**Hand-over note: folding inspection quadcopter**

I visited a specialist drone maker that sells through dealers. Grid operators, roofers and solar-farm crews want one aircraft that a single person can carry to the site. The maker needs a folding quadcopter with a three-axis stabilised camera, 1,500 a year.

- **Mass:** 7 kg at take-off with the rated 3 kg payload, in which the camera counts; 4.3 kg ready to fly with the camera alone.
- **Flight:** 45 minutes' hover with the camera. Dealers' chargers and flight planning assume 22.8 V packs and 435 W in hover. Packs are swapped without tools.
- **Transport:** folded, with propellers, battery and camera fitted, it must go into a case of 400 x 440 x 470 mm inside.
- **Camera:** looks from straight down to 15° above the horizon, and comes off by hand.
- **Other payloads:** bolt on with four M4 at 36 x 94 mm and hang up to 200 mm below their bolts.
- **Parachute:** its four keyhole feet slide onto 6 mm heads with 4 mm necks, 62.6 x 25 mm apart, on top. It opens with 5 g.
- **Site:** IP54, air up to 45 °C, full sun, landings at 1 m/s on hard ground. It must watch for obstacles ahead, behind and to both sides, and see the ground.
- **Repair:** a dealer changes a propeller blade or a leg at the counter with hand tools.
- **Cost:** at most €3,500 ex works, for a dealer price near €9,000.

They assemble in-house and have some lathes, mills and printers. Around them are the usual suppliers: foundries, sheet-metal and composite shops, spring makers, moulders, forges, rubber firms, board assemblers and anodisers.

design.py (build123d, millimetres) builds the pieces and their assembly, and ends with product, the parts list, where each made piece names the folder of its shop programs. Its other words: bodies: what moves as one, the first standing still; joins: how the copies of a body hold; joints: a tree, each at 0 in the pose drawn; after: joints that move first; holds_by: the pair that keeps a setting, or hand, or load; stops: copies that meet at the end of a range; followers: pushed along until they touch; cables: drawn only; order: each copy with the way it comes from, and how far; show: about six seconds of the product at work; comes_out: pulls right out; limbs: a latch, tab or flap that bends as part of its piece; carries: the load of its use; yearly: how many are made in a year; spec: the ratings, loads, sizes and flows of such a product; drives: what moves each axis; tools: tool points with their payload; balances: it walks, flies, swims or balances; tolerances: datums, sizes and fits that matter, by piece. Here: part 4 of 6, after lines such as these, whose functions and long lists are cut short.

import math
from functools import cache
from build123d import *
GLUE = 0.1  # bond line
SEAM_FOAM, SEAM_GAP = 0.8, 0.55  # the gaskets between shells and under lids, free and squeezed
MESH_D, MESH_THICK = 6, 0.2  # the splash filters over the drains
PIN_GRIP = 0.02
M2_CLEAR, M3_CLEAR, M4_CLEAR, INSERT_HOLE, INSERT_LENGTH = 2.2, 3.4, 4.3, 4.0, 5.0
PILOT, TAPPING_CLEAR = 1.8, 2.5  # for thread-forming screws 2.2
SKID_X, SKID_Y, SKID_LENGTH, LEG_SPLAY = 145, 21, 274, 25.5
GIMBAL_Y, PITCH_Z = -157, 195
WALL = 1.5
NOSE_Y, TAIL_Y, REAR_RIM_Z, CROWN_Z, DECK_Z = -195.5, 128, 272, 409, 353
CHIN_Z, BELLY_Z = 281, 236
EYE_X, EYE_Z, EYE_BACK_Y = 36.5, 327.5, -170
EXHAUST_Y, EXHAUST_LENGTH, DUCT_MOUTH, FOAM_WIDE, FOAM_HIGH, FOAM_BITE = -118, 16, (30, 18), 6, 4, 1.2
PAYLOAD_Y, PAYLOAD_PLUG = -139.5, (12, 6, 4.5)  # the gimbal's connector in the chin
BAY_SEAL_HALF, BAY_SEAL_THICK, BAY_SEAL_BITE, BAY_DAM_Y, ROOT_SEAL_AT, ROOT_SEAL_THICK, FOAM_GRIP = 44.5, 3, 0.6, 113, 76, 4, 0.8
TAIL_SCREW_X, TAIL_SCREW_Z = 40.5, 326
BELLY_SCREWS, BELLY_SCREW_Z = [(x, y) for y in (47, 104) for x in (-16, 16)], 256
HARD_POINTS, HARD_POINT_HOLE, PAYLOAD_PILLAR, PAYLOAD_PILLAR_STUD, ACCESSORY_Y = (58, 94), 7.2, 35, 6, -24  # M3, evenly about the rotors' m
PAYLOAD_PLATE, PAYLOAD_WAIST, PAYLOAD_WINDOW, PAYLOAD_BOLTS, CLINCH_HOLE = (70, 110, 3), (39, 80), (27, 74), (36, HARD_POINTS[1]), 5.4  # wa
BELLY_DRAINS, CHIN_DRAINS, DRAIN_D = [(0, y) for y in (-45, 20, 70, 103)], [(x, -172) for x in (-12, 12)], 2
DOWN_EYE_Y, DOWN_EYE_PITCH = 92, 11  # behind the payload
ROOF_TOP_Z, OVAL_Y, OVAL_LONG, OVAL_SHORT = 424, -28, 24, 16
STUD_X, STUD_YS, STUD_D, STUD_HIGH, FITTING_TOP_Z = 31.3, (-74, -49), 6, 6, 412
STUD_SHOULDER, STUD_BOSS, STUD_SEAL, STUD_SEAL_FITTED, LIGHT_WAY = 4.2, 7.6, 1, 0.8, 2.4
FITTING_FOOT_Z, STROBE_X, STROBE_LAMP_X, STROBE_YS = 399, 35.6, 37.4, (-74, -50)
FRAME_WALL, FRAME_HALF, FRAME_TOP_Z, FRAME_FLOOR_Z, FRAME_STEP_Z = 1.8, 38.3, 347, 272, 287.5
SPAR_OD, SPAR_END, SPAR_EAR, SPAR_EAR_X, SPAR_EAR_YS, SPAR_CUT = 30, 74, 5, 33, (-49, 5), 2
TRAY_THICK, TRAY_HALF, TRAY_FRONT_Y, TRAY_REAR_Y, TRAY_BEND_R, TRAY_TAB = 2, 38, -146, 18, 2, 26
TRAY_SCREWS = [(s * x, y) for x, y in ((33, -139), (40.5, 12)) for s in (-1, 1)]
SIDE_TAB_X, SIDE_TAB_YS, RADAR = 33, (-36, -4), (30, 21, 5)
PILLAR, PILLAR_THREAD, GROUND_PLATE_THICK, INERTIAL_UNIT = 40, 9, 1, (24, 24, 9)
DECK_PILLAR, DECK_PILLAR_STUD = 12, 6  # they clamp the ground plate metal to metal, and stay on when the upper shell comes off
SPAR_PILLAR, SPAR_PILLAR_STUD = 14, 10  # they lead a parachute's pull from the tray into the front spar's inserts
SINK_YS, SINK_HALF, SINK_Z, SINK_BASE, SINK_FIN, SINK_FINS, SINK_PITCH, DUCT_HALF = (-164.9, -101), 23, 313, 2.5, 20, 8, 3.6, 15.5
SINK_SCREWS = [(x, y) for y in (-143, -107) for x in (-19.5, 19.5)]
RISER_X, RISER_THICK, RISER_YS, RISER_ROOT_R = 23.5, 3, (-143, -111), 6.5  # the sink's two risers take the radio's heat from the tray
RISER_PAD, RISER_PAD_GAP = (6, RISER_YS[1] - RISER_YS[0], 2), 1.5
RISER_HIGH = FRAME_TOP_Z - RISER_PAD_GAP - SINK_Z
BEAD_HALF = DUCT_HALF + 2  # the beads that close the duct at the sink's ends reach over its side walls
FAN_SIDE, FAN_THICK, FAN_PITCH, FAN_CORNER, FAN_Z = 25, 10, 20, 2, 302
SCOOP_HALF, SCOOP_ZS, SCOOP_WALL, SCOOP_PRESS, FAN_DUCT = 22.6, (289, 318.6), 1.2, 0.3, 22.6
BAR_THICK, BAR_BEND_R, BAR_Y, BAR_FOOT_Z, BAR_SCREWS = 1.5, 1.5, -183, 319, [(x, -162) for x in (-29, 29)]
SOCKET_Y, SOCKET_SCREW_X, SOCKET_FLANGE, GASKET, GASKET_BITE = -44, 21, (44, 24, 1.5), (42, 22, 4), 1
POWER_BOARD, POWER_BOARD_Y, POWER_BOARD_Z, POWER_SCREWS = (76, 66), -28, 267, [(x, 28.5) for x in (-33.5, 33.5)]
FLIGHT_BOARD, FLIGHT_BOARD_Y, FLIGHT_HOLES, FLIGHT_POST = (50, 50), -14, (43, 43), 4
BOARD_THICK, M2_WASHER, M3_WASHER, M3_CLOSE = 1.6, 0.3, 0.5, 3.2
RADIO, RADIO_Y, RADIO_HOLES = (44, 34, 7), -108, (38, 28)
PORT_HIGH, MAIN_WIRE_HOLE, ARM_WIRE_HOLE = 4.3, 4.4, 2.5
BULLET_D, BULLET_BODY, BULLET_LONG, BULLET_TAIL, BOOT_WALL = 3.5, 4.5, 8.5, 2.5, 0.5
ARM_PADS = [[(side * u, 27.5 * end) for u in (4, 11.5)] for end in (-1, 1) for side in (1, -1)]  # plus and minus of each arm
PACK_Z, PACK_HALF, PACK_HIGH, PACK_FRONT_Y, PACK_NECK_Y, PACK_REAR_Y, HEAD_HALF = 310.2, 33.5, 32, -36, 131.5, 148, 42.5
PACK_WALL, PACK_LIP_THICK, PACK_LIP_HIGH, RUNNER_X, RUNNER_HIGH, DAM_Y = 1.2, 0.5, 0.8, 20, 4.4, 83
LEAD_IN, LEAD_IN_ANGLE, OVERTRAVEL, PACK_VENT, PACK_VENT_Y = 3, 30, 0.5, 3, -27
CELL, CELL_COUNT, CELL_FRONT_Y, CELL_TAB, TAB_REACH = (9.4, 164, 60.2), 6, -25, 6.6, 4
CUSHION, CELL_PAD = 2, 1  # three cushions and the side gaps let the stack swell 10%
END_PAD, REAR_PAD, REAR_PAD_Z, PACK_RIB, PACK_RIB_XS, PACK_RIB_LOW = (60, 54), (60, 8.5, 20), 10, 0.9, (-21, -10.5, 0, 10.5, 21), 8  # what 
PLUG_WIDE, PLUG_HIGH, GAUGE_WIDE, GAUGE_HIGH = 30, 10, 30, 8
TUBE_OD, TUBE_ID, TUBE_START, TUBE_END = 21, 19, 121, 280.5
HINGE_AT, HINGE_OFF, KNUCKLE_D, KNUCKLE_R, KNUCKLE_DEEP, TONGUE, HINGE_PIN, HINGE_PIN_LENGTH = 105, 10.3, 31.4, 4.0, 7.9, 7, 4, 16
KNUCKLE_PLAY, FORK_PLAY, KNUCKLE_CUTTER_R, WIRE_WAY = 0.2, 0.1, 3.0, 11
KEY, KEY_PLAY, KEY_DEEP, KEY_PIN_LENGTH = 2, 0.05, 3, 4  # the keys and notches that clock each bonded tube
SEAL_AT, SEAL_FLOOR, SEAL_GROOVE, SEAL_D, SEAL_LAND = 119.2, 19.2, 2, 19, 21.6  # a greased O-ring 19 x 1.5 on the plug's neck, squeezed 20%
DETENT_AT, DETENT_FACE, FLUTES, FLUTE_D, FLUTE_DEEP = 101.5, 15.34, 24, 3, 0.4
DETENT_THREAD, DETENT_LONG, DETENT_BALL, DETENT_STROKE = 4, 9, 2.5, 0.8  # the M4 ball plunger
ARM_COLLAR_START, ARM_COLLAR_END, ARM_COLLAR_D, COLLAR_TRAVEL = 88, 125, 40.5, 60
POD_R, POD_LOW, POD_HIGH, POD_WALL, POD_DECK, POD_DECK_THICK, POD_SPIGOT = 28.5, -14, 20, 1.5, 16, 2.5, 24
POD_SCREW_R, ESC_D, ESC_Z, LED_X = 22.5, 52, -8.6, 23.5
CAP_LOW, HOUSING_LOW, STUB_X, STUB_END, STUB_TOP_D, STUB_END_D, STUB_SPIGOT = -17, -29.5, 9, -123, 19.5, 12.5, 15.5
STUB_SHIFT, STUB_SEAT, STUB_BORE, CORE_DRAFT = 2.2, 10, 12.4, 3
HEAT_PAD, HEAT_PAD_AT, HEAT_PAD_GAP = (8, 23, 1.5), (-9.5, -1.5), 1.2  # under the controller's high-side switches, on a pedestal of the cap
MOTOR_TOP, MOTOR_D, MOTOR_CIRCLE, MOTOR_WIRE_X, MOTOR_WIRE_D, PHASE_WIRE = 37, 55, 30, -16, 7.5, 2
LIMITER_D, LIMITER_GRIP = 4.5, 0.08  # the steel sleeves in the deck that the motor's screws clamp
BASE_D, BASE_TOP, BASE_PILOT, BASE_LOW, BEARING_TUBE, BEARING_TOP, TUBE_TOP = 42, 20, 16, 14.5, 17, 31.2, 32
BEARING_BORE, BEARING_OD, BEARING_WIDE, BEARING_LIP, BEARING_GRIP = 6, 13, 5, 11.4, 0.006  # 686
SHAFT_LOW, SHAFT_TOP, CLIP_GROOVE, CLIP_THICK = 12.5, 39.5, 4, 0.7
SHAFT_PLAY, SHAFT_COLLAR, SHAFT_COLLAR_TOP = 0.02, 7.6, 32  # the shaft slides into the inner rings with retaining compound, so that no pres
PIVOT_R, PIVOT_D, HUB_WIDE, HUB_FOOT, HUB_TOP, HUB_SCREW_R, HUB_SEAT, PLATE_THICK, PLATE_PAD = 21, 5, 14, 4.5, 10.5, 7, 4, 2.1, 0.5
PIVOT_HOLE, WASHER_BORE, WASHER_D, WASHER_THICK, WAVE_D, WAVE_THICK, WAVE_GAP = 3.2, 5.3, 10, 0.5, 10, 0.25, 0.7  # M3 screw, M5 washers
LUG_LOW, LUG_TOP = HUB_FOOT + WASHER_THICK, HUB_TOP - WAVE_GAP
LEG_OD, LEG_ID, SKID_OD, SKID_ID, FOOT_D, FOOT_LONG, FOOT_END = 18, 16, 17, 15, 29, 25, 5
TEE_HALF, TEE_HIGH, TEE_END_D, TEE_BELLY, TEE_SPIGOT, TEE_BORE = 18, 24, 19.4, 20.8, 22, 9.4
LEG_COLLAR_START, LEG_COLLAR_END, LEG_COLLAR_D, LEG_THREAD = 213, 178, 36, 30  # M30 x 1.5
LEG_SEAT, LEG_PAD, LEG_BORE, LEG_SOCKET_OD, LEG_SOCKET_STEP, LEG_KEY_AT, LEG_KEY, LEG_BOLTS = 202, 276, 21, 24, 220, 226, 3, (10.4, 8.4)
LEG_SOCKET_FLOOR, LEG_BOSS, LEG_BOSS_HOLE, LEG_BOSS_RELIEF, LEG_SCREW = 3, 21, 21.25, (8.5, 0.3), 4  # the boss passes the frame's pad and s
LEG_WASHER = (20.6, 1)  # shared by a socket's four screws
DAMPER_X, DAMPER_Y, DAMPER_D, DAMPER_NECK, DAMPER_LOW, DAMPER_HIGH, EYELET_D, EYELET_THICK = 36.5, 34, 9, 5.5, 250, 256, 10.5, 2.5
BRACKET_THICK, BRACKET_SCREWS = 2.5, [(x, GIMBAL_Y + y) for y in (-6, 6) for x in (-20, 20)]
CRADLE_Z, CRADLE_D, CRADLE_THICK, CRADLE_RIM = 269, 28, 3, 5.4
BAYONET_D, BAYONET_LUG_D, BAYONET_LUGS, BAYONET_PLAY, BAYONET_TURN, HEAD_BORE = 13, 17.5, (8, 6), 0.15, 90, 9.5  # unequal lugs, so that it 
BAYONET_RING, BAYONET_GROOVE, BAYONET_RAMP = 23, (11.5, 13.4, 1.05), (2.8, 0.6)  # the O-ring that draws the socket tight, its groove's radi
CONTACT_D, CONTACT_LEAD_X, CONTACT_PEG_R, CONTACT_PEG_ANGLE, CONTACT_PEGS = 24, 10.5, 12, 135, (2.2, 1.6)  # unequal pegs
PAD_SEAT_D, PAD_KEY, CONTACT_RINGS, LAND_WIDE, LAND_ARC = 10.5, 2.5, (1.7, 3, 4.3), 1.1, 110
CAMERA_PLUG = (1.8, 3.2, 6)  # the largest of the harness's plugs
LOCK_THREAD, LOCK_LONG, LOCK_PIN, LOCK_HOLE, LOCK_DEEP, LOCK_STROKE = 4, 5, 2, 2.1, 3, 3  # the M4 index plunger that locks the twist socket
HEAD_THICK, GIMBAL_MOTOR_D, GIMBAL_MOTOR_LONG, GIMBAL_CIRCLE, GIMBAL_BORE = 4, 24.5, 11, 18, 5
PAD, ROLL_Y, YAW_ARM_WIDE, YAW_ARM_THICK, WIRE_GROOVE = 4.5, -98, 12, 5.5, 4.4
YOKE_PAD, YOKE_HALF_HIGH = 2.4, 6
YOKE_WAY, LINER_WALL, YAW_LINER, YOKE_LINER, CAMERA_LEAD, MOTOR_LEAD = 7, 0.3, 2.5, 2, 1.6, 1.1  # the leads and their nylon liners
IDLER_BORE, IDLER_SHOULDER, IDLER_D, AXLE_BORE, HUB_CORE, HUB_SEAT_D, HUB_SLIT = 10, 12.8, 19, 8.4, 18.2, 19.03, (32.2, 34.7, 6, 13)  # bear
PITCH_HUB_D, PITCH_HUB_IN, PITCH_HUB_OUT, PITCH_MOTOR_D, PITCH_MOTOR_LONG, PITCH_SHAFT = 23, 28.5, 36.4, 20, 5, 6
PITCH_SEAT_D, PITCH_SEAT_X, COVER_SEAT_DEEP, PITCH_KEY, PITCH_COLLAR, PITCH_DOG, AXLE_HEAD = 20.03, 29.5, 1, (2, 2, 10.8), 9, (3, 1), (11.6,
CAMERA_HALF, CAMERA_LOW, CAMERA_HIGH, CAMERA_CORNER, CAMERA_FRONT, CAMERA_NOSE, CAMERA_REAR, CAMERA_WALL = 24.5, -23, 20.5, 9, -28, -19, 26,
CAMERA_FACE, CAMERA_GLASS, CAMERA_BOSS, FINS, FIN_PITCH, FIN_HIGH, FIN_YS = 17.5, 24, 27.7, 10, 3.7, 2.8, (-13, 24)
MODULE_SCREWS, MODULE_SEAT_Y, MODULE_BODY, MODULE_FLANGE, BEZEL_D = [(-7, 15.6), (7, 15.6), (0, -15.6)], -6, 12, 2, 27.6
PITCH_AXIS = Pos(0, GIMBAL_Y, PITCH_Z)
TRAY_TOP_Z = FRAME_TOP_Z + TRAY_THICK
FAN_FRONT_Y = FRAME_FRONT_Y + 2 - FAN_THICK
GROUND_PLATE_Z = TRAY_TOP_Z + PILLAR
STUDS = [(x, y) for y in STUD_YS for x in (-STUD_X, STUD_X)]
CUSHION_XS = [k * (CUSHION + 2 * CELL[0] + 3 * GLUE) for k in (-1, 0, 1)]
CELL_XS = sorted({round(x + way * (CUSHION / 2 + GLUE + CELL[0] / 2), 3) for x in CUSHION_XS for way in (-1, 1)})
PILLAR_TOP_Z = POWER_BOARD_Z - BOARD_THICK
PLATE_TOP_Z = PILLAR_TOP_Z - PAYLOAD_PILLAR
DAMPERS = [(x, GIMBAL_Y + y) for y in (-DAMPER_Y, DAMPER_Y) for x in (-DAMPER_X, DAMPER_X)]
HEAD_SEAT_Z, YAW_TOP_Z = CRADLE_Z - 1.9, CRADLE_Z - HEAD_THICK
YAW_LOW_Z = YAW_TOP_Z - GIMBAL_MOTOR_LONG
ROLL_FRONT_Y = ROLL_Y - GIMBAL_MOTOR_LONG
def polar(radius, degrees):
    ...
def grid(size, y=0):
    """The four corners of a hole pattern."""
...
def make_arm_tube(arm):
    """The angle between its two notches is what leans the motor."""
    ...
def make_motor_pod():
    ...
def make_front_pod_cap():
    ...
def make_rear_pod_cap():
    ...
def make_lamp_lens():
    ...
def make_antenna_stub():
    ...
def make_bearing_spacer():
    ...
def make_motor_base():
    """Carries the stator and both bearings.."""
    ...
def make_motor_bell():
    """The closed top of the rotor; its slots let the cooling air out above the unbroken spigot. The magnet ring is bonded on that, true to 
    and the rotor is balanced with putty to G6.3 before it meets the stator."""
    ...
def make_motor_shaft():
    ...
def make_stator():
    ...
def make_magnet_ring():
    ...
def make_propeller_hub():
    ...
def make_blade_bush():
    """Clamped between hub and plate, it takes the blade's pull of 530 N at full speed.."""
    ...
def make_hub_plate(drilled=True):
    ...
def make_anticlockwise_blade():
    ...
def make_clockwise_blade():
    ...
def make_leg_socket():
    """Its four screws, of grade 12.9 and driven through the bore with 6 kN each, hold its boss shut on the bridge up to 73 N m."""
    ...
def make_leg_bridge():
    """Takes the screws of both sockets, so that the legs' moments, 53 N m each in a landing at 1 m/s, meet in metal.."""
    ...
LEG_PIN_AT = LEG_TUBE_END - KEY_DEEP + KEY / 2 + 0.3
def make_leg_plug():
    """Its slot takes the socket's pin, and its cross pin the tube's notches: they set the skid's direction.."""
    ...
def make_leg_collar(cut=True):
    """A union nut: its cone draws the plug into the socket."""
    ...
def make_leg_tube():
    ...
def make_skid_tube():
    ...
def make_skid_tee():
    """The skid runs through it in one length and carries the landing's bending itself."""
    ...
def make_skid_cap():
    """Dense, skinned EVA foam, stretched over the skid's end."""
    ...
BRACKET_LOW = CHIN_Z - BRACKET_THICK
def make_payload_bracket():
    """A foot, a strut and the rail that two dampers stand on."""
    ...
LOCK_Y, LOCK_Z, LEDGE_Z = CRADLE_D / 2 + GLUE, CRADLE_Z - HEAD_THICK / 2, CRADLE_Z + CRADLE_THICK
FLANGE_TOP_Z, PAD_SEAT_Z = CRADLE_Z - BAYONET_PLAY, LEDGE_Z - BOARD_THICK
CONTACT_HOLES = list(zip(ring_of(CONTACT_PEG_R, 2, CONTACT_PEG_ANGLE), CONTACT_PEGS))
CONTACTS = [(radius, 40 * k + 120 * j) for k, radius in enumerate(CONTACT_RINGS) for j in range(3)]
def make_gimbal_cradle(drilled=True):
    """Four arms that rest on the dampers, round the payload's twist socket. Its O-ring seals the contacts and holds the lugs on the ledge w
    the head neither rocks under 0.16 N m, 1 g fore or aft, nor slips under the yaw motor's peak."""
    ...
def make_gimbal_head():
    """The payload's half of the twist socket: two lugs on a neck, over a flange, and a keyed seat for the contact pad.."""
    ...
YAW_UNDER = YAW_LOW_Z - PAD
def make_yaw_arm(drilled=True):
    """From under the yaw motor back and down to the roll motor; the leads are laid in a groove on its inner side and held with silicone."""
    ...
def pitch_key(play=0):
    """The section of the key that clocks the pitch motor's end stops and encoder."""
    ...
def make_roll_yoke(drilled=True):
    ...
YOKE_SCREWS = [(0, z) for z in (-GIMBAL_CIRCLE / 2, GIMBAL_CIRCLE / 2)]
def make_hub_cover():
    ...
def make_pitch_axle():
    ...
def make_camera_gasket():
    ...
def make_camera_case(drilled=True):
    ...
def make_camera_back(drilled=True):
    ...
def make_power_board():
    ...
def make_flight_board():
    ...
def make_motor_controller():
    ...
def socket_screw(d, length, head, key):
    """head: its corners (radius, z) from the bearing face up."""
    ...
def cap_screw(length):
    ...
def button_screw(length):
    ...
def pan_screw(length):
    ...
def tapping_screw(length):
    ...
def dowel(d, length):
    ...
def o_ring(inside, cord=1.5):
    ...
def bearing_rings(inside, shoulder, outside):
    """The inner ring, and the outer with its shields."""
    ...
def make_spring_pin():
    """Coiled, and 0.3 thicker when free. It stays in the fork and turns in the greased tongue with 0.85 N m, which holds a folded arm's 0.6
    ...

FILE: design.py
def make_detent_body():
    r = DETENT_BALL / 2
    with BuildPart() as body:
        extrude(disc(Plane.XY, DETENT_THREAD), -DETENT_LONG)
        chamfer(body.edges(), 0.3)
        add([bore((0, 0), 0, -1, 2 * r - 0.02), bore((0, 0), -0.15, -0.6 * DETENT_LONG, 2 * r + 0.1), block(-3, 3, -0.3, 0.3, -DETENT_LONG, 0.7 - DETENT_LONG)], mode=Mode.SUBTRACT)
    return body.part


def make_detent_ball():
    with BuildPart() as ball, Locations((0, 0, DETENT_STROKE - DETENT_BALL / 2)):
        Sphere(DETENT_BALL / 2)
    return ball.part


def make_wave_washer():
    """Bowed 1.05 high when free, it presses the blade with 20 N."""
    r, rise = WAVE_D / 2, WAVE_GAP - WAVE_THICK
    with BuildPart() as washer:
        with BuildSketch(Plane.XZ):
            with BuildLine():
                under, over = (ThreePointArc((-r - 0.1, z), (0, z + rise), (r + 0.1, z)) for z in (0, WAVE_THICK))
                Line(under @ 0, over @ 0)
                Line(under @ 1, over @ 1)
            make_face()
        extrude(amount=WAVE_D, both=True)
        add(tube(WAVE_D, WASHER_BORE, 2 * WAVE_GAP), mode=Mode.INTERSECT)
    return washer.part


def make_leg_washer():
    """Spreads the screws' heads over the leg socket's floor. It goes in before the key pin, which would bar its way."""
    d, thick = LEG_WASHER
    with BuildPart() as washer:
        add(bore((0, 0), 0, thick, d))
        add([bore(at, 0, thick, M4_CLEAR) for at in LEG_SCREWS], mode=Mode.SUBTRACT)
    return washer.part


def make_shaft_clip():
    with BuildPart() as clip:
        with BuildSketch():
            Circle(4.5)
            Circle(CLIP_GROOVE / 2, mode=Mode.SUBTRACT)
            with Locations((3, 0)):
                Rectangle(6, 3.34, mode=Mode.SUBTRACT)
        extrude(amount=CLIP_THICK)
    return clip.part


def make_pillar(long, stud=0):
    """Tapped at both ends, or with a stud under it."""
    with BuildPart() as pillar:
        with BuildSketch():
            RegularPolygon(5.5 / 2, 6, major_radius=False)
        extrude(amount=long)
        add(bore((0, 0), long - PILLAR_THREAD, long, 3), mode=Mode.SUBTRACT)
        if stud:
            add(bore((0, 0), 0, -stud, 3))
        else:
            add(bore((0, 0), 0, PILLAR_THREAD, 3), mode=Mode.SUBTRACT)
    return pillar.part


def make_bullet_socket():
    """One pole of a 3.5 mm bullet connector, on its solder tail."""
    r, tail = BULLET_BODY / 2, ARM_WIRE_HOLE / 2 - 0.05
    return turned([(0, -BULLET_TAIL), (tail, -BULLET_TAIL), (tail, 0), (r, 0), (r, BULLET_LONG - 1.5), (BULLET_D / 2, BULLET_LONG - 1.5), (BULLET_D / 2, 1), (0, 1)])


def make_bullet_pin():
    r, tail, pin = BULLET_BODY / 2, ARM_WIRE_HOLE / 2 - 0.05, (BULLET_D + PIN_GRIP) / 2
    return turned([(0, -BULLET_TAIL), (tail, -BULLET_TAIL), (tail, 0), (r, 0), (r, 1.5), (pin, 1.5), (pin, BULLET_LONG - 2), (pin - 0.5, BULLET_LONG - 1.5), (0, BULLET_LONG - 1.5)])


def make_bullet_boot():
    """It grips the lead and both halves, down to the board's varnish."""
    r, end = BULLET_BODY / 2 - 0.05, BULLET_LONG + BULLET_TAIL
    return turned([(r, 0), (r + BOOT_WALL, 0), (r + BOOT_WALL, end), (1.4 + BOOT_WALL, end + 2), (1.4, end + 2), (r, end)])


def make_damper():
    """A ball with a wall of 0.8 in 40 Shore A, 1.6 N/mm: the gimbal rings at 24 Hz, under half the rotors' hovering speed."""
    r, neck, high, wall, lip = DAMPER_D / 2 + 0.2, DAMPER_NECK / 2 - 0.05, DAMPER_HIGH - DAMPER_LOW, 0.8, 0.6
    top, low, hollow = high + EYELET_THICK, -EYELET_THICK, neck - wall
    with BuildPart() as damper:
        with BuildSketch(Plane.XZ):
            with BuildLine():
                Polyline((hollow, lip + wall), (hollow, low - 1.2), (r - 1.2, low - 1.2), (r - 0.8, low), (neck, low), (neck, 0), (r - 1, 0), (r - 1, lip), (neck + 0.3, lip))
                ThreePointArc((neck + 0.3, lip), (r, high / 2), (neck + 0.3, high - lip))
                Polyline((neck + 0.3, high - lip), (r - 1, high - lip), (r - 1, high), (neck, high), (neck, top), (r - 0.8, top), (r - 1, top + 1.2), (0, top + 1.2), (0, top), (hollow, top),
                         (hollow, high - lip - wall), (neck, high - lip - wall))
                ThreePointArc((neck, high - lip - wall), (r - wall, high / 2), (neck, lip + wall))
                Line((neck, lip + wall), (hollow, lip + wall))
            make_face()
        revolve(axis=Axis.Z)
    return damper.part


def make_grommet():
    """It closes round each of the three phase leads."""
    r = MOTOR_WIRE_D / 2
    with BuildPart() as grommet:
        add(turned([(0, POD_DECK - 1), (r + 0.4, POD_DECK - 1), (r + 0.4, POD_DECK), (r, POD_DECK), (r, BASE_TOP), (r + 0.7, BASE_TOP), (r + 0.7, BASE_TOP + 0.6), (0, BASE_TOP + 0.6)]))
        add([bore(at, POD_DECK - 1, BASE_TOP + 1, PHASE_WIRE) for at in PHASE_WAYS], mode=Mode.SUBTRACT)
    return grommet.part



def module(size, *more, holes=(), hole=M2_CLEAR):
    """A boxed module that stands on z = 0, with what is added to it."""
    with BuildPart() as unit:
        extrude(outline(Plane.XY, rectangle(-size[0] / 2, size[0] / 2, -size[1] / 2, size[1] / 2, 1)), size[2])
        for solid in more:
            add(solid)
        for at in holes:
            add(bore(at, 0, size[2], hole), mode=Mode.SUBTRACT)
    return unit.part


COMPUTER_Y = SINK_YS[1] - 31


def make_vision_computer():
    sockets = [block(x - 2, x + 2, -7, 20, 2, 4.5) for x in (-19.5, 19.5)]
    return module((2 * SINK_HALF, 56, 2), block(-15, 15, -24, 24, 2, 7), *sockets, holes=[(x, y - COMPUTER_Y) for x, y in SINK_SCREWS], hole=TAPPING_CLEAR)


def make_radio():
    return module((*RADIO[:2], 3), block(-15, 15, -14, 14, 3, RADIO[2]), holes=grid(RADIO_HOLES))


def make_radar():
    return module((*RADAR[:2], RADAR[2] - 1), block(-12, 12, -8, 8, RADAR[2] - 1, RADAR[2]))


def make_satellite_receiver():
    return module((36, 30, 7), block(-12.5, 12.5, -12.5, 12.5, 7, 13))


def make_rangefinder():
    return module((26, 9, 6), *[bore((x, 0), 6, 7.2, 5.5) for x in (-4.5, 4.5)])


def make_strobe():
    return module((6, 12, 2), bore((0.6, 0), 2, 12, 2.6))


def make_down_sensor():
    return module((34, 12, 6), *[bore((k * DOWN_EYE_PITCH, 0), 0, -WALL, 8.2) for k in (-1, 0, 1)])


def make_stereo_camera():
    return module((9, 9, 5), bore((0, 0), 5, BAR_Y - NOSE_Y - 0.6, 7.5))


def make_fan():
    hub = 14
    with BuildPart() as fan:
        with BuildSketch():
            RectangleRounded(FAN_SIDE, FAN_SIDE, FAN_CORNER)
            Circle(FAN_DUCT / 2, mode=Mode.SUBTRACT)
            with Locations(*grid((FAN_PITCH, FAN_PITCH))):
                Circle(1.4, mode=Mode.SUBTRACT)
        extrude(amount=FAN_THICK)
        with BuildSketch(), PolarLocations(9, 3, 90):
            Rectangle(6, 2)
        extrude(amount=1.8)
        add(bore((0, 0), 0, FAN_THICK - 0.5, hub))
        with Locations((0, 0, 6)), PolarLocations(8.6, 7):
            Box(4.4, 7, 0.6, rotation=(40, 0, 0))
    return fan.part


def make_duct_seal():
    """Foam tape round the exhaust; the frame's rim squeezes it by 30%."""
    with BuildPart() as seal:
        with BuildSketch():
            Rectangle(*[side + 2 * FOAM_WIDE - 2 for side in DUCT_MOUTH])
            Rectangle(*[side - 2 for side in DUCT_MOUTH], mode=Mode.SUBTRACT)
        extrude(amount=FOAM_HIGH)
    return seal.part


def make_duct_bead(end, way):
    """A fillet of sealant between an end of the sink's base and the duct's end wall; in front it runs over the fan."""
    with BuildPart() as bead:
        add(side_prism([(end, 0), (end + way * SINK_BASE, 0), (end, SINK_BASE)], BEAD_HALF))
        if way < 0:
            with BuildSketch(across(end)), Locations((0, FAN_Z - GLUE - SINK_Z)):
                RectangleRounded(FAN_SIDE, FAN_SIDE, FAN_CORNER)
            extrude(amount=FAN_THICK, mode=Mode.SUBTRACT)
    return bead.part


def make_payload_socket():
    wide, long, _ = PAYLOAD_PLUG
    return module((wide, long, WALL + 4), block(-wide / 2 - 1, wide / 2 + 1, -long / 2 - 1, long / 2 + 1, WALL + GLUE, WALL + 4)) - block(-4.5, 4.5, -1.5, 1.5, 0, 3.2)


def make_payload_plug():
    wide, long, high = PAYLOAD_PLUG
    with BuildPart() as plug:
        extrude(outline(level(-high), rectangle(-wide / 2, wide / 2, -long / 2, long / 2, 1)), high)
        add(block(-4.5, 4.5, -1.5 - PIN_GRIP, 1.5 + PIN_GRIP, 0, 3))
    return plug.part


def make_battery_socket():
    """Its key is longer than its blades, so that a pack that is upside down makes no contact."""
    blades = [block(x - 0.4, x + 0.4, 5, 12, 2.5, PLUG_HIGH - 1) for x in BLADE_XS]
    key = block(PLUG_KEY_X - 1, PLUG_KEY_X + 1, 5, 13.5, 2.5, PLUG_HIGH - 1)
    (wide, high, thick), middle = SOCKET_FLANGE, PLUG_HIGH / 2 + 1
    flange = block(-wide / 2, wide / 2, 5 - thick, 5, middle - high / 2, middle + high / 2)
    return module((2 * SOCKET_SCREW_X + 7, 10, 2), block(-PLUG_WIDE / 2, PLUG_WIDE / 2, -5, 5, 2, PLUG_HIGH + 1), flange, key, *blades, holes=[(-SOCKET_SCREW_X, 0), (SOCKET_SCREW_X, 0)], hole=TAPPING_CLEAR)


def make_socket_gasket():
    """Squeezed 25%, it seals the contacts and holds the pack against its latches."""
    wide, high, thick = GASKET
    return block(-wide / 2, wide / 2, 0, thick, -high / 2, high / 2) - block(-PLUG_WIDE / 2 - 0.5, PLUG_WIDE / 2 + 0.5, 0, thick, -PLUG_HIGH / 2 - 0.5, PLUG_HIGH / 2 + 0.5)


BLADE_XS, PLUG_KEY_X, CELL_TAB_ZS, CELL_TAB_WIDE = [way * x for way in (-1, 1) for x in (2, 7.6, 10.3, 13)], 5, (-15, 15), 14


def make_battery_manager():
    """The cells' tabs pass its slots and are soldered on its open front, before the stack goes into the case."""
    back = CELL_FRONT_Y - TAB_REACH - PACK_FRONT_Y
    with BuildPart() as manager:
        add(block(-PLUG_WIDE / 2, PLUG_WIDE / 2, -1.5, back, -PLUG_HIGH / 2, PLUG_HIGH / 2))
        add([block(-30, 30, back - BOARD_THICK, back, -27, 27), block(-24, 24, PACK_WALL + 0.6, back, -6.5, 6.5)])
        add([block(PLUG_KEY_X - 1.2, PLUG_KEY_X + 1.2, -2, 6.5, -3.8, 3.3), *[block(x - 0.42, x + 0.42, -2, 5, -3.8, 3.3) for x in BLADE_XS]], mode=Mode.SUBTRACT)
        add([block(x - 0.35, x + 0.35, 0, back, z - CELL_TAB_WIDE / 2 - 0.1, z + CELL_TAB_WIDE / 2 + 0.1) for x in CELL_XS for z in CELL_TAB_ZS], mode=Mode.SUBTRACT)
    return manager.part


def make_battery_gauge():
    with BuildPart() as gauge:
        add(block(-22, 22, -5, -PACK_WALL - 0.5, -9, 9))
        add(block(-GAUGE_WIDE / 2, GAUGE_WIDE / 2, -3, 0, -GAUGE_HIGH / 2, GAUGE_HIGH / 2))
        add([rod((x, 0, 0), (0, -1, 0), d, 0.4) for x, d in ((-9, 6), (-1, 2), (3, 2), (7, 2), (11, 2))], mode=Mode.SUBTRACT)
    return gauge.part


def make_cell():
    with BuildPart() as cell:
        extrude(outline(across(CELL[1]), rectangle(-CELL[0] / 2, CELL[0] / 2, -CELL[2] / 2, CELL[2] / 2, 2)), CELL[1])
        add([block(-0.3, 0.3, -CELL_TAB, 0, z - CELL_TAB_WIDE / 2, z + CELL_TAB_WIDE / 2) for z in CELL_TAB_ZS])
    return cell.part


def make_cushion():
    """Gives way as the cells swell."""
    return block(-CUSHION / 2, CUSHION / 2, 2, CELL[1] - 2, 2 - CELL[2] / 2, CELL[2] / 2 - 2)


def make_cell_pad():
    """Takes up the scatter of the cells' width."""
    return block(-30, 30, 4, PACK_NECK_Y - CELL_FRONT_Y, PACK_HIGH - PACK_WALL - CELL_PAD, PACK_HIGH - PACK_WALL)


def make_end_pad():
    """Spreads the stack's shock over the manager and its ribs, 0.7 MPa at 150 g, so that the tabs in its slits carry none."""
    wide, high = END_PAD
    with BuildPart() as pad:
        with BuildSketch(across(0)):
            Rectangle(wide, high)
            with Locations(*[(x, z) for x in CELL_XS for z in CELL_TAB_ZS]):
                Rectangle(1, CELL_TAB_WIDE + 1, mode=Mode.SUBTRACT)
            with Locations((wide / 2, 0)):
                Circle(2.5, mode=Mode.SUBTRACT)  # for the gauge's lead
        extrude(amount=TAB_REACH)
    return pad.part


def make_rear_pad():
    """Presses the stack forward, beside the gauge."""
    wide, thick, high = REAR_PAD
    return block(-wide / 2, wide / 2, CELL[1], CELL[1] + thick, REAR_PAD_Z, REAR_PAD_Z + high)


def make_antenna():
    """The flats on its collar let water run by."""
    top, r = HOUSING_LOW + STUB_SEAT, STUB_BORE / 2 - 0.15
    return turned([(0, STUB_END + 8), (2.2, STUB_END + 8), (2.2, top - 4), (r - 0.1, top - 4), (r, top), (0, top)]) & block(-r - 1, r + 1, 1.5 - r, r - 1.5, STUB_END, top)


def make_lamp():
    """It stands in the lens; its spring pins meet three pads under the controller as the cap closes."""
    top = CAP_LOW - GLUE
    with BuildPart() as lamp:
        add([block(LED_X - 1.8, LED_X + 3.4, -4, 4, top - 6, top), bore((LED_X, 0), top, ESC_Z - 2, 4)])
        add([bore(at, ESC_Z - 2, ESC_Z, 0.9) for at in LAMP_PADS])
    return lamp.part


def gimbal_motor_half(z0, z1, spindle=()):
    with BuildPart() as half:
        add([bore((0, 0), z0, z1, GIMBAL_MOTOR_D), *spindle])
        add([bore(at, z0, z1, 2) for at in GIMBAL_SCREWS], mode=Mode.SUBTRACT)
        add(bore((0, 0), -20, 20, GIMBAL_BORE if spindle else GIMBAL_BORE + 2.05), mode=Mode.SUBTRACT)
    return half.part


def make_gimbal_stator():
    return gimbal_motor_half(0, -5)


def make_gimbal_rotor():
    return gimbal_motor_half(-5.3, -GIMBAL_MOTOR_LONG, [bore((0, 0), -0.3, -6, GIMBAL_BORE + 2)])


def liner(hole, long):
    return tube(hole - 0.04, hole - 2 * LINER_WALL, long)


def make_pitch_stator():
    z0, r, end = PITCH_SEAT_X, PITCH_MOTOR_D / 2, PITCH_SEAT_X + PITCH_MOTOR_LONG
    with BuildPart() as stator:
        add(turned([(PITCH_SHAFT / 2 + 0.04, z0), (r, z0), (r, end), (0, end), (0, z0 + 4), (6.1, z0 + 4), (6.1, z0 + 0.8), (PITCH_SHAFT / 2 + 0.04, z0 + 0.8)]))
        extrude(outline(level(end), pitch_key()), -2)
    return stator.part


def make_pitch_rotor():
    """Its collar seats on the camera's boss, and the dog under that lies in the boss's slot."""
    z0, r, collar_r, (wide, deep) = PITCH_SEAT_X, PITCH_SHAFT / 2 - 0.03, PITCH_COLLAR / 2, PITCH_DOG
    with BuildPart() as rotor:
        add(turned([(0, CAMERA_HALF - 2), (r - 0.3, CAMERA_HALF - 2), (r, CAMERA_HALF - 1.7), (r, CAMERA_BOSS), (collar_r, CAMERA_BOSS), (collar_r, z0 - 0.3), (r, z0 - 0.3),
                    (r, z0 + 0.85), (6, z0 + 0.85), (6, z0 + 3.95), (0, z0 + 3.95)]))
        add(bore((0, 0), CAMERA_BOSS, CAMERA_BOSS - deep + 0.3, PITCH_COLLAR) & block(-wide / 2, wide / 2, -collar_r, collar_r, 0, z0))
    return rotor.part

def make_camera_module():
    """Sensor and lens on a flange with three screws; a bead of sealant closes the window round its nose."""
    body, nose = MODULE_BODY, MODULE_SEAT_Y - CAMERA_FRONT - 2.3
    flange = block(-10, 10, -17.7, 17.7, body - MODULE_FLANGE, body)
    return module((26, 26, body), flange, bore((0, 0), body, body + nose - 3, 21), bore((0, 0), body + nose - 3, body + nose, CAMERA_GLASS), holes=MODULE_SCREWS)


def make_plunger_sleeve():
    with BuildPart() as sleeve:
        with BuildSketch():
            RegularPolygon(3, 6, major_radius=False)
        extrude(amount=LOCK_STROKE + 3)
        add(bore((0, 0), 0, -LOCK_LONG, LOCK_THREAD))
        add([bore((0, 0), -LOCK_LONG, LOCK_STROKE + 3, LOCK_PIN + 0.04), bore((0, 0), 1, LOCK_STROKE + 2, 3.6)], mode=Mode.SUBTRACT)
    return sleeve.part


def make_plunger_pin():
    r, tip, knob = LOCK_PIN / 2, 0.4 - LOCK_LONG - LOCK_DEEP, LOCK_STROKE + 3.2
    return turned([(0, tip), (r - 0.3, tip), (r, tip + 0.3), (r, 1), (1.75, 1), (1.75, 2), (r, 2), (r, knob), (2.5, knob), (2.5, knob + 3), (4, knob + 4), (4, knob + 6, 1), (0, knob + 6)])


def make_contact_block():
    """It seats on the cradle's rim and pegs; its ten spring pins are pressed in by 0.7 on the pad in the gimbal's head."""
    low = CRADLE_Z + CRADLE_RIM
    with BuildPart() as contacts:
        with BuildSketch(level(low)):
            Circle(CONTACT_D / 2)
            SlotCenterToCenter(2 * CONTACT_PEG_R, 4.5, rotation=CONTACT_PEG_ANGLE)
        extrude(amount=BOARD_THICK)
        add([bore((0, 0), LEDGE_Z + 1, low, PAD_SEAT_D - 0.6), block(CONTACT_LEAD_X - 2.5, CONTACT_LEAD_X + 1.4, -4, 0, low + 1, low + 4.4)])
        add([bore(at, LEDGE_Z, LEDGE_Z + 1, 0.9) for at in [(0, 0), *[polar(*contact) for contact in CONTACTS]]])
        add([bore(at, low, low + BOARD_THICK, d) for at, d in CONTACT_HOLES], mode=Mode.SUBTRACT)
    return contacts.part


def make_contact_pad():
    """Each land is an arc longer than the twist, so that a pin never leaves its own."""
    with BuildPart() as pad:
        with BuildSketch():
            Circle((PAD_SEAT_D - GLUE) / 2)
            Rectangle(PAD_KEY - GLUE, BAYONET_D / 2 - 0.4, align=(Align.CENTER, Align.MIN))
        extrude(amount=BOARD_THICK - 0.1)
        add(bore((0, 0), 0, BOARD_THICK, 1.8))
        for radius, angle in CONTACTS:
            start = Plane.XZ.rotated((0, 0, angle - (LAND_ARC + BAYONET_TURN) / 2))
            revolve(outline(start, rectangle(radius - LAND_WIDE / 2, radius + LAND_WIDE / 2, 1, BOARD_THICK)), Axis.Z, LAND_ARC)
    return pad.part


def make_camera_glass():
    r = CAMERA_GLASS / 2
    with BuildPart() as glass:
        with BuildSketch(Plane.XZ):
            with BuildLine():
                Polyline((0, 2), (0, 0), (r, 0), (r, 1))
                TangentArc((0, 2), (r, 1), tangent=(1, 0))
            make_face()
        revolve(axis=Axis.Z)
    return glass.part


def make_gimbal_controller():
    wide, high, _ = CAMERA_PLUG
    socket = block(-12, -9, -7, 7, 1.6, 4) - Box(wide - PIN_GRIP, high, 4).moved(Pos(-10.5, 1, 4))
    return module((26, 22, 1.6), block(-5, 5, -5, 5, 1.6, 3), socket)


# ======== Assembly

UPSIDE_DOWN, FORWARD, BACKWARD = Rot(180, 0, 0), Rot(90, 0, 0), Rot(-90, 0, 0)
TRAY = Pos(0, 0, FRAME_TOP_Z)
YAW_MOTOR, ROLL_MOTOR = Pos(0, GIMBAL_Y, YAW_TOP_Z), Pos(0, ROLL_Y, PITCH_Z) * BACKWARD
RIGHT_HUB, LEFT_HUB = PITCH_AXIS * Rot(0, 90, 0), PITCH_AXIS * Rot(0, -90, 0)
CONTROLLER = PITCH_AXIS * Pos(0, CAMERA_REAR + 1.5 - GLUE, -1) * FORWARD
POWER = Pos(0, POWER_BOARD_Y, POWER_BOARD_Z) * Rot(0, 180, 0)
FLIGHT = Pos(0, FLIGHT_BOARD_Y, TRAY_TOP_Z + FLIGHT_POST)
PACK = Pos(0, 0, PACK_Z)
PACK_HALVES = [PACK, PACK * Rot(0, 180, 0)]
PLUNGER = Pos(0, GIMBAL_Y + LOCK_Y + LOCK_LONG, LOCK_Z) * BACKWARD
SOCKETS = [Pos(0, PAYLOAD_Y, CHIN_Z), Pos(0, ACCESSORY_Y, BELLY_Z)]
DETENTS = [arm.axis * Pos(-DETENT_FACE, 0, DETENT_AT) * Rot(0, -90, 0) for arm in ARMS]
DRAIN_FILTERS = [*[Pos(*at, z + WALL) for z, drains in ((BELLY_Z, BELLY_DRAINS), (CHIN_Z, CHIN_DRAINS)) for at in drains], *[arm.pod * Pos(STUB_X, 0, HOUSING_LOW + POD_WALL) for arm in REAR_ARMS]]
# Each arm's plus is a socket on the board and its minus a pin, so that they can't be swapped. The front ones point up.
PLUS_BULLETS, MINUS_BULLETS = ([POWER * (Pos(*pads[pole]) * UPSIDE_DOWN if arm.end < 0 else Pos(*pads[pole], BOARD_THICK)) for arm, pads in zip(ARMS, ARM_PADS)] for pole in (0, 1))
MATED = Pos(0, 0, BULLET_LONG) * UPSIDE_DOWN
MODULES_Z = GROUND_PLATE_Z + GROUND_PLATE_THICK + GLUE


def radar_place(origin, along, angle):
    """On the outer face of its tab."""
    bend = TRAY * Plane(origin, along, (0, 0, 1)).location * Pos(0, 0, TRAY_BEND_R + TRAY_THICK) * Rot(0, -angle, 0)
    return bend * Pos(TRAY_TAB / 2, 0, -TRAY_BEND_R - TRAY_THICK - GLUE) * UPSIDE_DOWN * Rot(0, 0, 90)


RADARS = [radar_place(*tab) for tab in tray_tabs()]

if __name__ == "__main__":
    cap_6, cap_8, cap_10, button_8 = cap_screw(6), cap_screw(8), cap_screw(10), button_screw(8)
    pan_5, pan_6, pan_8, tapping_6, tapping_9 = pan_screw(5), pan_screw(6), pan_screw(8), tapping_screw(6.5), tapping_screw(9.5)
    insert = turned([(1.5, 0), (INSERT_HOLE / 2, 0), (INSERT_HOLE / 2, -INSERT_LENGTH), (1.5, -INSERT_LENGTH)])
    inner_ring, outer_ring = bearing_rings(BEARING_BORE, SHAFT_COLLAR, BEARING_OD)
    idler_inner_ring, idler_outer_ring = bearing_rings(IDLER_BORE, IDLER_SHOULDER, IDLER_D)
    gimbal_stator, gimbal_rotor = make_gimbal_stator(), make_gimbal_rotor()

    def at(places, piece):
        return [place * piece for place in places]

    assembly = Compound(children=[
        Location() * make_centre_frame(),  # Centre frame-1
        Location() * make_upper_shell(),  # Upper shell-1
        Location() * make_lower_shell(),  # Lower shell-1
        Location() * make_seam_gasket(),  # Seam gasket-1
        *at([arm.base for arm in REAR_ARMS], make_root_seal()),  # Root seal
        tail_screw_place(0) * Pos(0, TAIL_SCREW_Z, BAY_SEAL_THICK) * UPSIDE_DOWN * make_bay_seal(),  # Bay seal-1
        *at(DRAIN_FILTERS, turned(rectangle(0, MESH_D / 2, 0, MESH_THICK))),  # Drain filter
        Location() * make_nose_mask(),  # Nose mask-1
        Location() * make_roof_panel(),  # Roof panel-1
        Location() * make_roof_window(),  # Roof window-1
        Location() * make_left_fitting(),  # Left shoulder fitting-1
        Location() * make_right_fitting(),  # Right shoulder fitting-1
        *at([Pos(0, sum(STROBE_YS) / 2, 0) * Rot(0, 0, turn) for turn in (180, 0)], make_strobe_lens()),  # Strobe lens
        *at([Pos(*stud, FITTING_TOP_Z) for stud in STUDS], make_mount_stud()),  # Mount stud
        *at([Pos(*stud, FITTING_TOP_Z) for stud in STUDS], tube(STUD_D, STUD_SHOULDER, STUD_SEAL)),  # Stud seal
        *at([Pos(x, NOSE_Y - GLUE, EYE_Z) * FORWARD for x in (-EYE_X, EYE_X)], turned(rectangle(0, 5, 0, 0.7))),  # Stereo window
        *at([spar * Rot(0, turn, 0) for spar in SPARS for turn in (180, 0)], make_spar_half()),  # Spar half
        *at([SPARS[1] * Pos(*ear, SPAR_EAR / 2) for ear in SPAR_EARS], cap_10),  # Spar screw
        *at([SPARS[0] * Pos(*ear, SPAR_EAR / 2) for ear in SPAR_EARS], tube(7, M3_CLOSE, M3_WASHER)),  # Spar washer
        *at([SPARS[0] * Pos(*ear, SPAR_EAR / 2 + M3_WASHER) for ear in SPAR_EARS], make_pillar(SPAR_PILLAR, SPAR_PILLAR_STUD)),  # Spar pillar
        *at([Pos(*boss, TRAY_TOP_Z) for boss in spar_bosses(-1)], button_8),  # Spar pillar screw
        *at([spar * Pos(*ear, -SPAR_EAR / 2) for spar in SPARS for ear in SPAR_EARS], insert),  # Insert
        *at([Pos(*screw, CHIN_Z + WALL) * UPSIDE_DOWN for screw in BRACKET_SCREWS], insert),  # Insert
        *at([Pos(*screw, BELLY_SCREW_Z) * UPSIDE_DOWN for screw in BELLY_SCREWS], insert),  # Insert
        *at([Pos(*point, hard_point_z(point)) * UPSIDE_DOWN for point in grid(HARD_POINTS)], insert),  # Insert
        *at([Pos(*point, PILLAR_TOP_Z) * UPSIDE_DOWN for point in grid(HARD_POINTS)], make_pillar(PAYLOAD_PILLAR, PAYLOAD_PILLAR_STUD)),  # Payload pillar
        Pos(0, 0, PLATE_TOP_Z - PAYLOAD_PLATE[2]) * make_payload_plate(),  # Payload plate-1
        *at([Pos(*bolt, PLATE_TOP_Z) for bolt in grid(PAYLOAD_BOLTS)], turned([(2, -0.9), (CLINCH_HOLE / 2, -0.9), (CLINCH_HOLE / 2, 0), (3.95, 0), (3.95, 2), (2, 2)])),  # Payload nut
        *at([Pos(*point, PLATE_TOP_Z - PAYLOAD_PLATE[2]) * UPSIDE_DOWN for point in grid(HARD_POINTS)], button_8),  # Payload plate screw
        *at([Pos(*screw, BELLY_SCREW_Z - 2) * UPSIDE_DOWN for screw in BELLY_SCREWS], button_8),  # Belly screw
        Pos(0, EXHAUST_Y, CHIN_Z + WALL) * make_duct_seal(),  # Duct seal-1
        *at(SOCKETS, make_payload_socket()),  # Payload socket
        SOCKETS[0] * make_payload_plug(),  # Payload plug-1
        *at([tail_screw_place(side) for side in (-1, 1)], tapping_6),  # Tail screw
        POWER * make_power_board(),  # Power board-1
        *at([POWER * Pos(*hole, BOARD_THICK) for hole in POWER_SCREWS], tapping_6),  # Power board screw
        *at([*PLUS_BULLETS, *[place * MATED for place in MINUS_BULLETS]], make_bullet_socket()),  # Bullet socket
        *at([*[place * MATED for place in PLUS_BULLETS], *MINUS_BULLETS], make_bullet_pin()),  # Bullet pin
        *at([*PLUS_BULLETS, *MINUS_BULLETS], make_bullet_boot()),  # Bullet boot
        Pos(0, SOCKET_Y, PACK_Z - PLUG_HIGH / 2 - 1) * make_battery_socket(),  # Battery socket-1
        PACK * Pos(0, PACK_FRONT_Y + GASKET_BITE - GASKET[2], 0) * make_socket_gasket(),  # Socket gasket-1
        *at([Pos(x, SOCKET_Y, PACK_Z - PLUG_HIGH / 2 + 1) for x in (-SOCKET_SCREW_X, SOCKET_SCREW_X)], tapping_6),  # Socket screw
        Pos(0, FAN_FRONT_Y + FAN_THICK, FAN_Z - GLUE) * FORWARD * make_fan(),  # Fan-1
        Location() * make_air_scoop(),  # Air scoop-1
        Pos(0, 0, SINK_Z) * make_heat_sink(),  # Heat sink-1
        Pos(0, COMPUTER_Y, SINK_Z + SINK_BASE) * make_vision_computer(),  # Vision computer-1
        *at([Pos(*screw, SINK_Z + SINK_BASE + 2) for screw in SINK_SCREWS], tapping_9),  # Sink screw
        Pos(0, 0, SINK_Z) * make_duct_bead(SINK_YS[0], -1),  # Front duct bead-1
        Pos(0, 0, SINK_Z) * make_duct_bead(SINK_YS[1], 1),  # Rear duct bead-1
        *at([Pos(side * (RISER_X + RISER_PAD[0] / 2), sum(RISER_YS) / 2, SINK_Z + RISER_HIGH) for side in (-1, 1)], module(RISER_PAD)),  # Riser pad
        Pos(0, 0, BAR_FOOT_Z) * make_stereo_bar(),  # Stereo bar-1
        *at([Pos(*screw, BAR_FOOT_Z + BAR_THICK) for screw in BAR_SCREWS], tapping_6),  # Bar screw
        *at([Pos(x, BAR_Y - GLUE, EYE_Z) * FORWARD for x in (-EYE_X, EYE_X)], make_stereo_camera()),  # Stereo camera
        Pos(0, DOWN_EYE_Y, BELLY_Z + WALL + GLUE) * make_down_sensor(),  # Downward sensor-1
        TRAY * make_avionics_tray(),  # Avionics tray-1
        *at([Pos(*screw, TRAY_TOP_Z) for screw in TRAY_SCREWS], tapping_6),  # Tray screw
        *at([Pos(*hole, TRAY_TOP_Z) for hole in grid(FLIGHT_HOLES, FLIGHT_BOARD_Y)], tube(4, M2_CLEAR, FLIGHT_POST)),  # Board spacer
        FLIGHT * make_flight_board(),  # Flight board-1
        *at([FLIGHT * Pos(*hole, BOARD_THICK) for hole in grid(FLIGHT_HOLES)], tube(5, M2_CLEAR, M2_WASHER)),  # Board washer
        *at([FLIGHT * Pos(*hole, BOARD_THICK + M2_WASHER) for hole in grid(FLIGHT_HOLES)], pan_8),  # Flight board screw
        Pos(0, RADIO_Y, TRAY_TOP_Z) * make_radio(),  # Radio module-1
        *at([Pos(*hole, TRAY_TOP_Z + 3) for hole in grid(RADIO_HOLES, RADIO_Y)], pan_5),  # Radio screw
        *at(RADARS, make_radar()),  # Radar
        *at([Pos(*stud, TRAY_TOP_Z) for stud in STUDS], make_pillar(PILLAR)),  # Pillar
        *at([Pos(*stud, FRAME_TOP_Z) * UPSIDE_DOWN for stud in STUDS], button_8),  # Pillar screw
        Pos(0, 0, GROUND_PLATE_Z) * make_ground_plate(),  # Ground plate-1
        *at([Pos(*stud, GROUND_PLATE_Z + GROUND_PLATE_THICK) for stud in STUDS], make_pillar(DECK_PILLAR, DECK_PILLAR_STUD)),  # Deck pillar
        Pos(0, sum(STUD_YS) / 2, MODULES_Z) * make_satellite_receiver(),  # Satellite receiver-1
        Pos(0, sum(STUD_YS) / 2, GROUND_PLATE_Z - GLUE) * UPSIDE_DOWN * module(INERTIAL_UNIT),  # Inertial unit-1
        *at([Pos(0, sum(STROBE_YS) / 2, MODULES_Z) * Rot(0, 0, turn) * Pos(STROBE_LAMP_X - 0.6, 0, 0) for turn in (180, 0)], make_strobe()),  # Strobe lamp
        Pos(0, OVAL_Y, ROOF_TOP_Z - 3.4 - GLUE - 6) * make_rangefinder(),  # Upward rangefinder-1
        *at(PACK_HALVES, make_battery_half()),  # Battery half
        *at([PACK * Pos(x, CELL_FRONT_Y, 0) for x in CELL_XS], make_cell()),  # Battery cell
        *at([PACK * Pos(x, CELL_FRONT_Y, 0) for x in CUSHION_XS], make_cushion()),  # Cell cushion
        *at([half * Pos(0, CELL_FRONT_Y, 0) for half in PACK_HALVES], make_cell_pad()),  # Cell pad
        PACK * Pos(0, CELL_FRONT_Y, 0) * make_end_pad(),  # Front end pad-1
        *at([half * Pos(0, CELL_FRONT_Y, 0) for half in PACK_HALVES], make_rear_pad()),  # Rear end pad
        *at([half * Pos(0, PACK_VENT_Y, PACK_HIGH) for half in PACK_HALVES], turned(rectangle(0, 3.5, 0, 0.3))),  # Battery vent
        PACK * Pos(0, PACK_FRONT_Y, 0) * make_battery_manager(),  # Battery manager-1
        PACK * Pos(0, PACK_REAR_Y, 0) * make_battery_gauge(),  # Battery gauge-1
        *at(PACK_HALVES, make_battery_latch()),  # Battery latch
        *at([arm.axis for arm in ARMS], make_arm_root()),  # Arm root
        *at([arm.axis * Pos(HINGE_OFF, -HINGE_PIN_LENGTH / 2, HINGE_AT) * BACKWARD for arm in ARMS], make_spring_pin()),  # Hinge pin
        *at([arm.axis for arm in ARMS], make_arm_plug()),  # Arm plug
        *at(DETENTS, make_detent_body()),  # Detent body
        *at(DETENTS, make_detent_ball()),  # Detent ball
        *at([arm.axis * Pos(0, TUBE_OD / 2 - 0.2, KEY_PIN_AT) * FORWARD for arm in ARMS], dowel(KEY, KEY_PIN_LENGTH)),  # Arm key pin
        *at([arm.axis * Pos(0, 0, SEAL_AT) for arm in ARMS], o_ring(SEAL_D)),  # Collar seal
        *at([arm.axis * Pos(0, 0, z) for arm in ARMS for z in (HINGE_AT - 10, HINGE_AT + 0.5)], tube(WIRE_WAY - 0.05, WIRE_WAY - 1.2, 9.5)),  # Wire bush
        *at([arm.axis * Pos(0, 0, ARM_COLLAR_START) for arm in ARMS], make_lock_sleeve()),  # Lock sleeve
        *at([arm.axis * Pos(0, 0, ARM_COLLAR_START) for arm in ARMS], make_arm_collar()),  # Arm collar
        ARMS[0].axis * Pos(0, 0, TUBE_START) * make_arm_tube(ARMS[0]),  # Front left arm tube-1
        ARMS[1].axis * Pos(0, 0, TUBE_START) * make_arm_tube(ARMS[1]),  # Front right arm tube-1
        ARMS[2].axis * Pos(0, 0, TUBE_START) * make_arm_tube(ARMS[2]),  # Rear left arm tube-1
        ARMS[3].axis * Pos(0, 0, TUBE_START) * make_arm_tube(ARMS[3]),  # Rear right arm tube-1
        *at([arm.pod for arm in ARMS], make_motor_pod()),  # Motor pod
        *at([arm.pod for arm in FRONT_ARMS], make_front_pod_cap()),  # Front pod cap
        *at([arm.pod for arm in REAR_ARMS], make_rear_pod_cap()),  # Rear pod cap
        *at([arm.pod for arm in ARMS], make_lamp_lens()),  # Lamp lens
        *at([arm.pod for arm in ARMS], make_lamp()),  # Lamp
        *at([arm.pod * Pos(STUB_X, 0, 0) for arm in FRONT_ARMS], make_antenna_stub()),  # Antenna stub
        *at([arm.pod * Pos(STUB_X, 0, 0) for arm in FRONT_ARMS], make_antenna()),  # Antenna
        *at([arm.pod * Pos(0, 0, ESC_Z) for arm in ARMS], make_motor_controller()),  # Motor controller
        *at([arm.pod * Pos(*HEAT_PAD_AT, ESC_Z - HEAT_PAD_GAP) for arm in ARMS], module(HEAT_PAD)),  # Thermal pad
        *at([arm.pod * Pos(0, 0, POD_LOW) for arm in ARMS], tube(2 * POD_R - 1, 2 * POD_R - 3.6, SEAM_FOAM)),  # Pod gasket
        *at([arm.pod * Pos(*screw, ESC_Z - 2) * UPSIDE_DOWN for arm in ARMS for screw in POD_SCREWS], tapping_9),  # Pod screw
        *at([arm.pod for arm in ARMS], make_motor_base()),  # Motor base
        *at([arm.pod * Pos(*screw, POD_DECK - POD_DECK_THICK) for arm in ARMS for screw in MOTOR_SCREWS], tube(LIMITER_D, M3_CLOSE, POD_DECK_THICK)),  # Compression limiter
        *at([arm.pod * Pos(*screw, POD_DECK - POD_DECK_THICK) * UPSIDE_DOWN for arm in ARMS for screw in MOTOR_SCREWS], cap_6),  # Motor screw
        *at([arm.pod for arm in ARMS], make_stator()),  # Motor stator
        *at([arm.pod for arm in ARMS], make_magnet_ring()),  # Motor magnet ring
        *at([arm.pod for arm in ARMS], make_motor_bell()),  # Motor bell
        *at([arm.pod for arm in ARMS], make_motor_shaft()),  # Motor shaft
        *at([arm.pod * Pos(0, 0, z) for arm in ARMS for z in (BASE_LOW, BEARING_TOP - BEARING_WIDE)], inner_ring),  # Motor bearing inner ring
        *at([arm.pod * Pos(0, 0, z) for arm in ARMS for z in (BASE_LOW, BEARING_TOP - BEARING_WIDE)], outer_ring),  # Motor bearing outer ring
        *at([arm.pod * Pos(0, 0, BASE_LOW + BEARING_WIDE) for arm in ARMS], make_bearing_spacer()),  # Bearing spacer
        *at([arm.pod * Pos(MOTOR_WIRE_X, 0, 0) for arm in ARMS], make_grommet()),  # Motor grommet
        *at([arm.pod * Pos(0, 0, BASE_LOW - CLIP_THICK - 0.03) for arm in ARMS], make_shaft_clip()),  # Shaft clip
        *at([arm.hub for arm in ARMS], make_propeller_hub()),  # Propeller hub
        *at([arm.hub * Pos(x, 0, HUB_SEAT) for arm in ARMS for x in (-HUB_SCREW_R, HUB_SCREW_R)], cap_8),  # Hub screw
        *at([arm.hub for arm in ARMS], make_hub_plate()),  # Hub plate
        *at([pivot * Pos(0, 0, HUB_TOP + PLATE_THICK) for pivot in PIVOTS], button_screw(12)),  # Pivot screw
        *at([pivot * Pos(0, 0, HUB_FOOT) for pivot in PIVOTS], make_blade_bush()),  # Blade bush
        *at([pivot * Pos(0, 0, HUB_FOOT) for pivot in PIVOTS], tube(WASHER_D, WASHER_BORE, WASHER_THICK)),  # Pivot washer
        *at([pivot * Pos(0, 0, LUG_TOP) for pivot in PIVOTS], make_wave_washer()),  # Wave washer
        *at([pivot for arm in ARMS if arm.hand < 0 for pivot in arm.pivots], make_anticlockwise_blade()),  # Propeller blade CCW
        *at([pivot for arm in ARMS if arm.hand > 0 for pivot in arm.pivots], make_clockwise_blade()),  # Propeller blade CW
        *at(LEGS, make_leg_fairing()),  # Leg fairing
        *at(LEGS, make_leg_socket()),  # Leg socket
        Location() * make_leg_bridge(),  # Leg bridge-1

        *at([leg * Pos(0, 0, LEG_PAD - LEG_SOCKET_FLOOR - LEG_WASHER[1]) for leg in LEGS], make_leg_washer()),  # Leg washer
        *at([leg * Pos(*screw, LEG_PAD - LEG_SOCKET_FLOOR - LEG_WASHER[1]) * UPSIDE_DOWN for leg in LEGS for screw in LEG_SCREWS], socket_screw(LEG_SCREW, 12, [(3.5, 0), (3.5, 3.6), (3.1, 4)], 3)),  # Leg screw
        *at([leg * Pos(0, -LEG_SOCKET_OD / 2, LEG_KEY_AT) * BACKWARD for leg in LEGS], dowel(LEG_KEY, LEG_SOCKET_OD)),  # Leg key pin
        *at(LEGS, make_leg_plug()),  # Leg plug
        *at([leg * Pos(0, -LEG_OD / 2, LEG_PIN_AT) * BACKWARD for leg in LEGS], dowel(KEY, LEG_OD)),  # Leg cross pin
        *at([leg * Pos(0, 0, LEG_COLLAR_START) * UPSIDE_DOWN for leg in LEGS], make_leg_collar()),  # Leg collar
        *at([leg * Pos(0, 0, TEE_HIGH) for leg in LEGS], make_leg_tube()),  # Leg tube
        *at(LEGS, make_skid_tee()),  # Skid tee
        *at([leg * Pos(0, FOOT_END - SKID_LENGTH / 2, 0) * BACKWARD for leg in LEGS], make_skid_tube()),  # Skid tube
        *at([end * Pos(0, 0, SKID_LENGTH / 2 - FOOT_END) for end in SKID_ENDS], make_skid_cap()),  # Skid cap
        *at([Pos(0, GIMBAL_Y, 0) * Rot(0, 0, turn) for turn in (180, 0)], make_payload_bracket()),  # Payload bracket
        *at([Pos(*screw, BRACKET_LOW) * UPSIDE_DOWN for screw in BRACKET_SCREWS], button_8),  # Bracket screw
        *at([Pos(*damper, DAMPER_LOW) for damper in DAMPERS], make_damper()),  # Damper
        Pos(0, GIMBAL_Y, 0) * make_gimbal_cradle(),  # Gimbal cradle-1
        PLUNGER * make_plunger_sleeve(),  # Lock plunger sleeve-1
        PLUNGER * make_plunger_pin(),  # Lock plunger pin-1
        Pos(0, GIMBAL_Y, 0) * make_contact_block(),  # Contact block-1
        Pos(0, GIMBAL_Y, PAD_SEAT_Z) * make_contact_pad(),  # Contact pad-1
        Pos(0, GIMBAL_Y, CRADLE_Z + (BAYONET_GROOVE[2] - BAYONET_PLAY) / 2) * o_ring(BAYONET_RING),  # Socket ring-1
        Pos(0, GIMBAL_Y, 0) * make_gimbal_head(),  # Gimbal head-1
        *at([Pos(x, GIMBAL_Y + y, HEAD_SEAT_Z) for x, y in GIMBAL_SCREWS], pan_5),  # Head screw
        *at([YAW_MOTOR, ROLL_MOTOR], gimbal_stator),  # Gimbal motor stator
        *at([YAW_MOTOR, ROLL_MOTOR * Rot(0, 0, 45)], gimbal_rotor),  # Gimbal motor rotor
        Location() * make_yaw_arm(),  # Yaw arm-1
        Pos(0, GIMBAL_Y, YAW_LOW_Z - YAW_LINER) * liner(GIMBAL_BORE, YAW_LINER),  # Yaw liner-1
        *at([Pos(x, GIMBAL_Y + y, YAW_UNDER) * UPSIDE_DOWN for x, y in GIMBAL_SCREWS], pan_8),  # Yaw arm screw
        *at([ROLL_MOTOR * Pos(*screw, PAD + 0.6) for screw in GIMBAL_SCREWS], pan_8),  # Yaw arm screw
        PITCH_AXIS * make_roll_yoke(),  # Roll yoke-1
        Pos(0, ROLL_FRONT_Y, PITCH_Z) * FORWARD * liner(YOKE_WAY, YOKE_LINER),  # Roll liner-1
        *at([Pos(x, ROLL_FRONT_Y - YOKE_PAD, PITCH_Z + z) * FORWARD for x, z in YOKE_SCREWS], pan_5),  # Yoke screw
        RIGHT_HUB * make_pitch_stator(),  # Pitch motor stator-1
        RIGHT_HUB * make_pitch_rotor(),  # Pitch motor rotor-1
        LEFT_HUB * Pos(0, 0, CAMERA_BOSS) * idler_inner_ring,  # Idler bearing inner ring-1
        LEFT_HUB * Pos(0, 0, CAMERA_BOSS) * idler_outer_ring,  # Idler bearing outer ring-1
        LEFT_HUB * make_pitch_axle(),  # Pitch axle-1
        *at([hub * Pos(0, 0, PITCH_HUB_OUT) for hub in (LEFT_HUB, RIGHT_HUB)], make_hub_cover()),  # Pitch hub cover
        PITCH_AXIS * make_camera_case(),  # Camera case-1
        PITCH_AXIS * make_camera_back(),  # Camera back-1
        PITCH_AXIS * make_camera_gasket(),  # Camera gasket-1
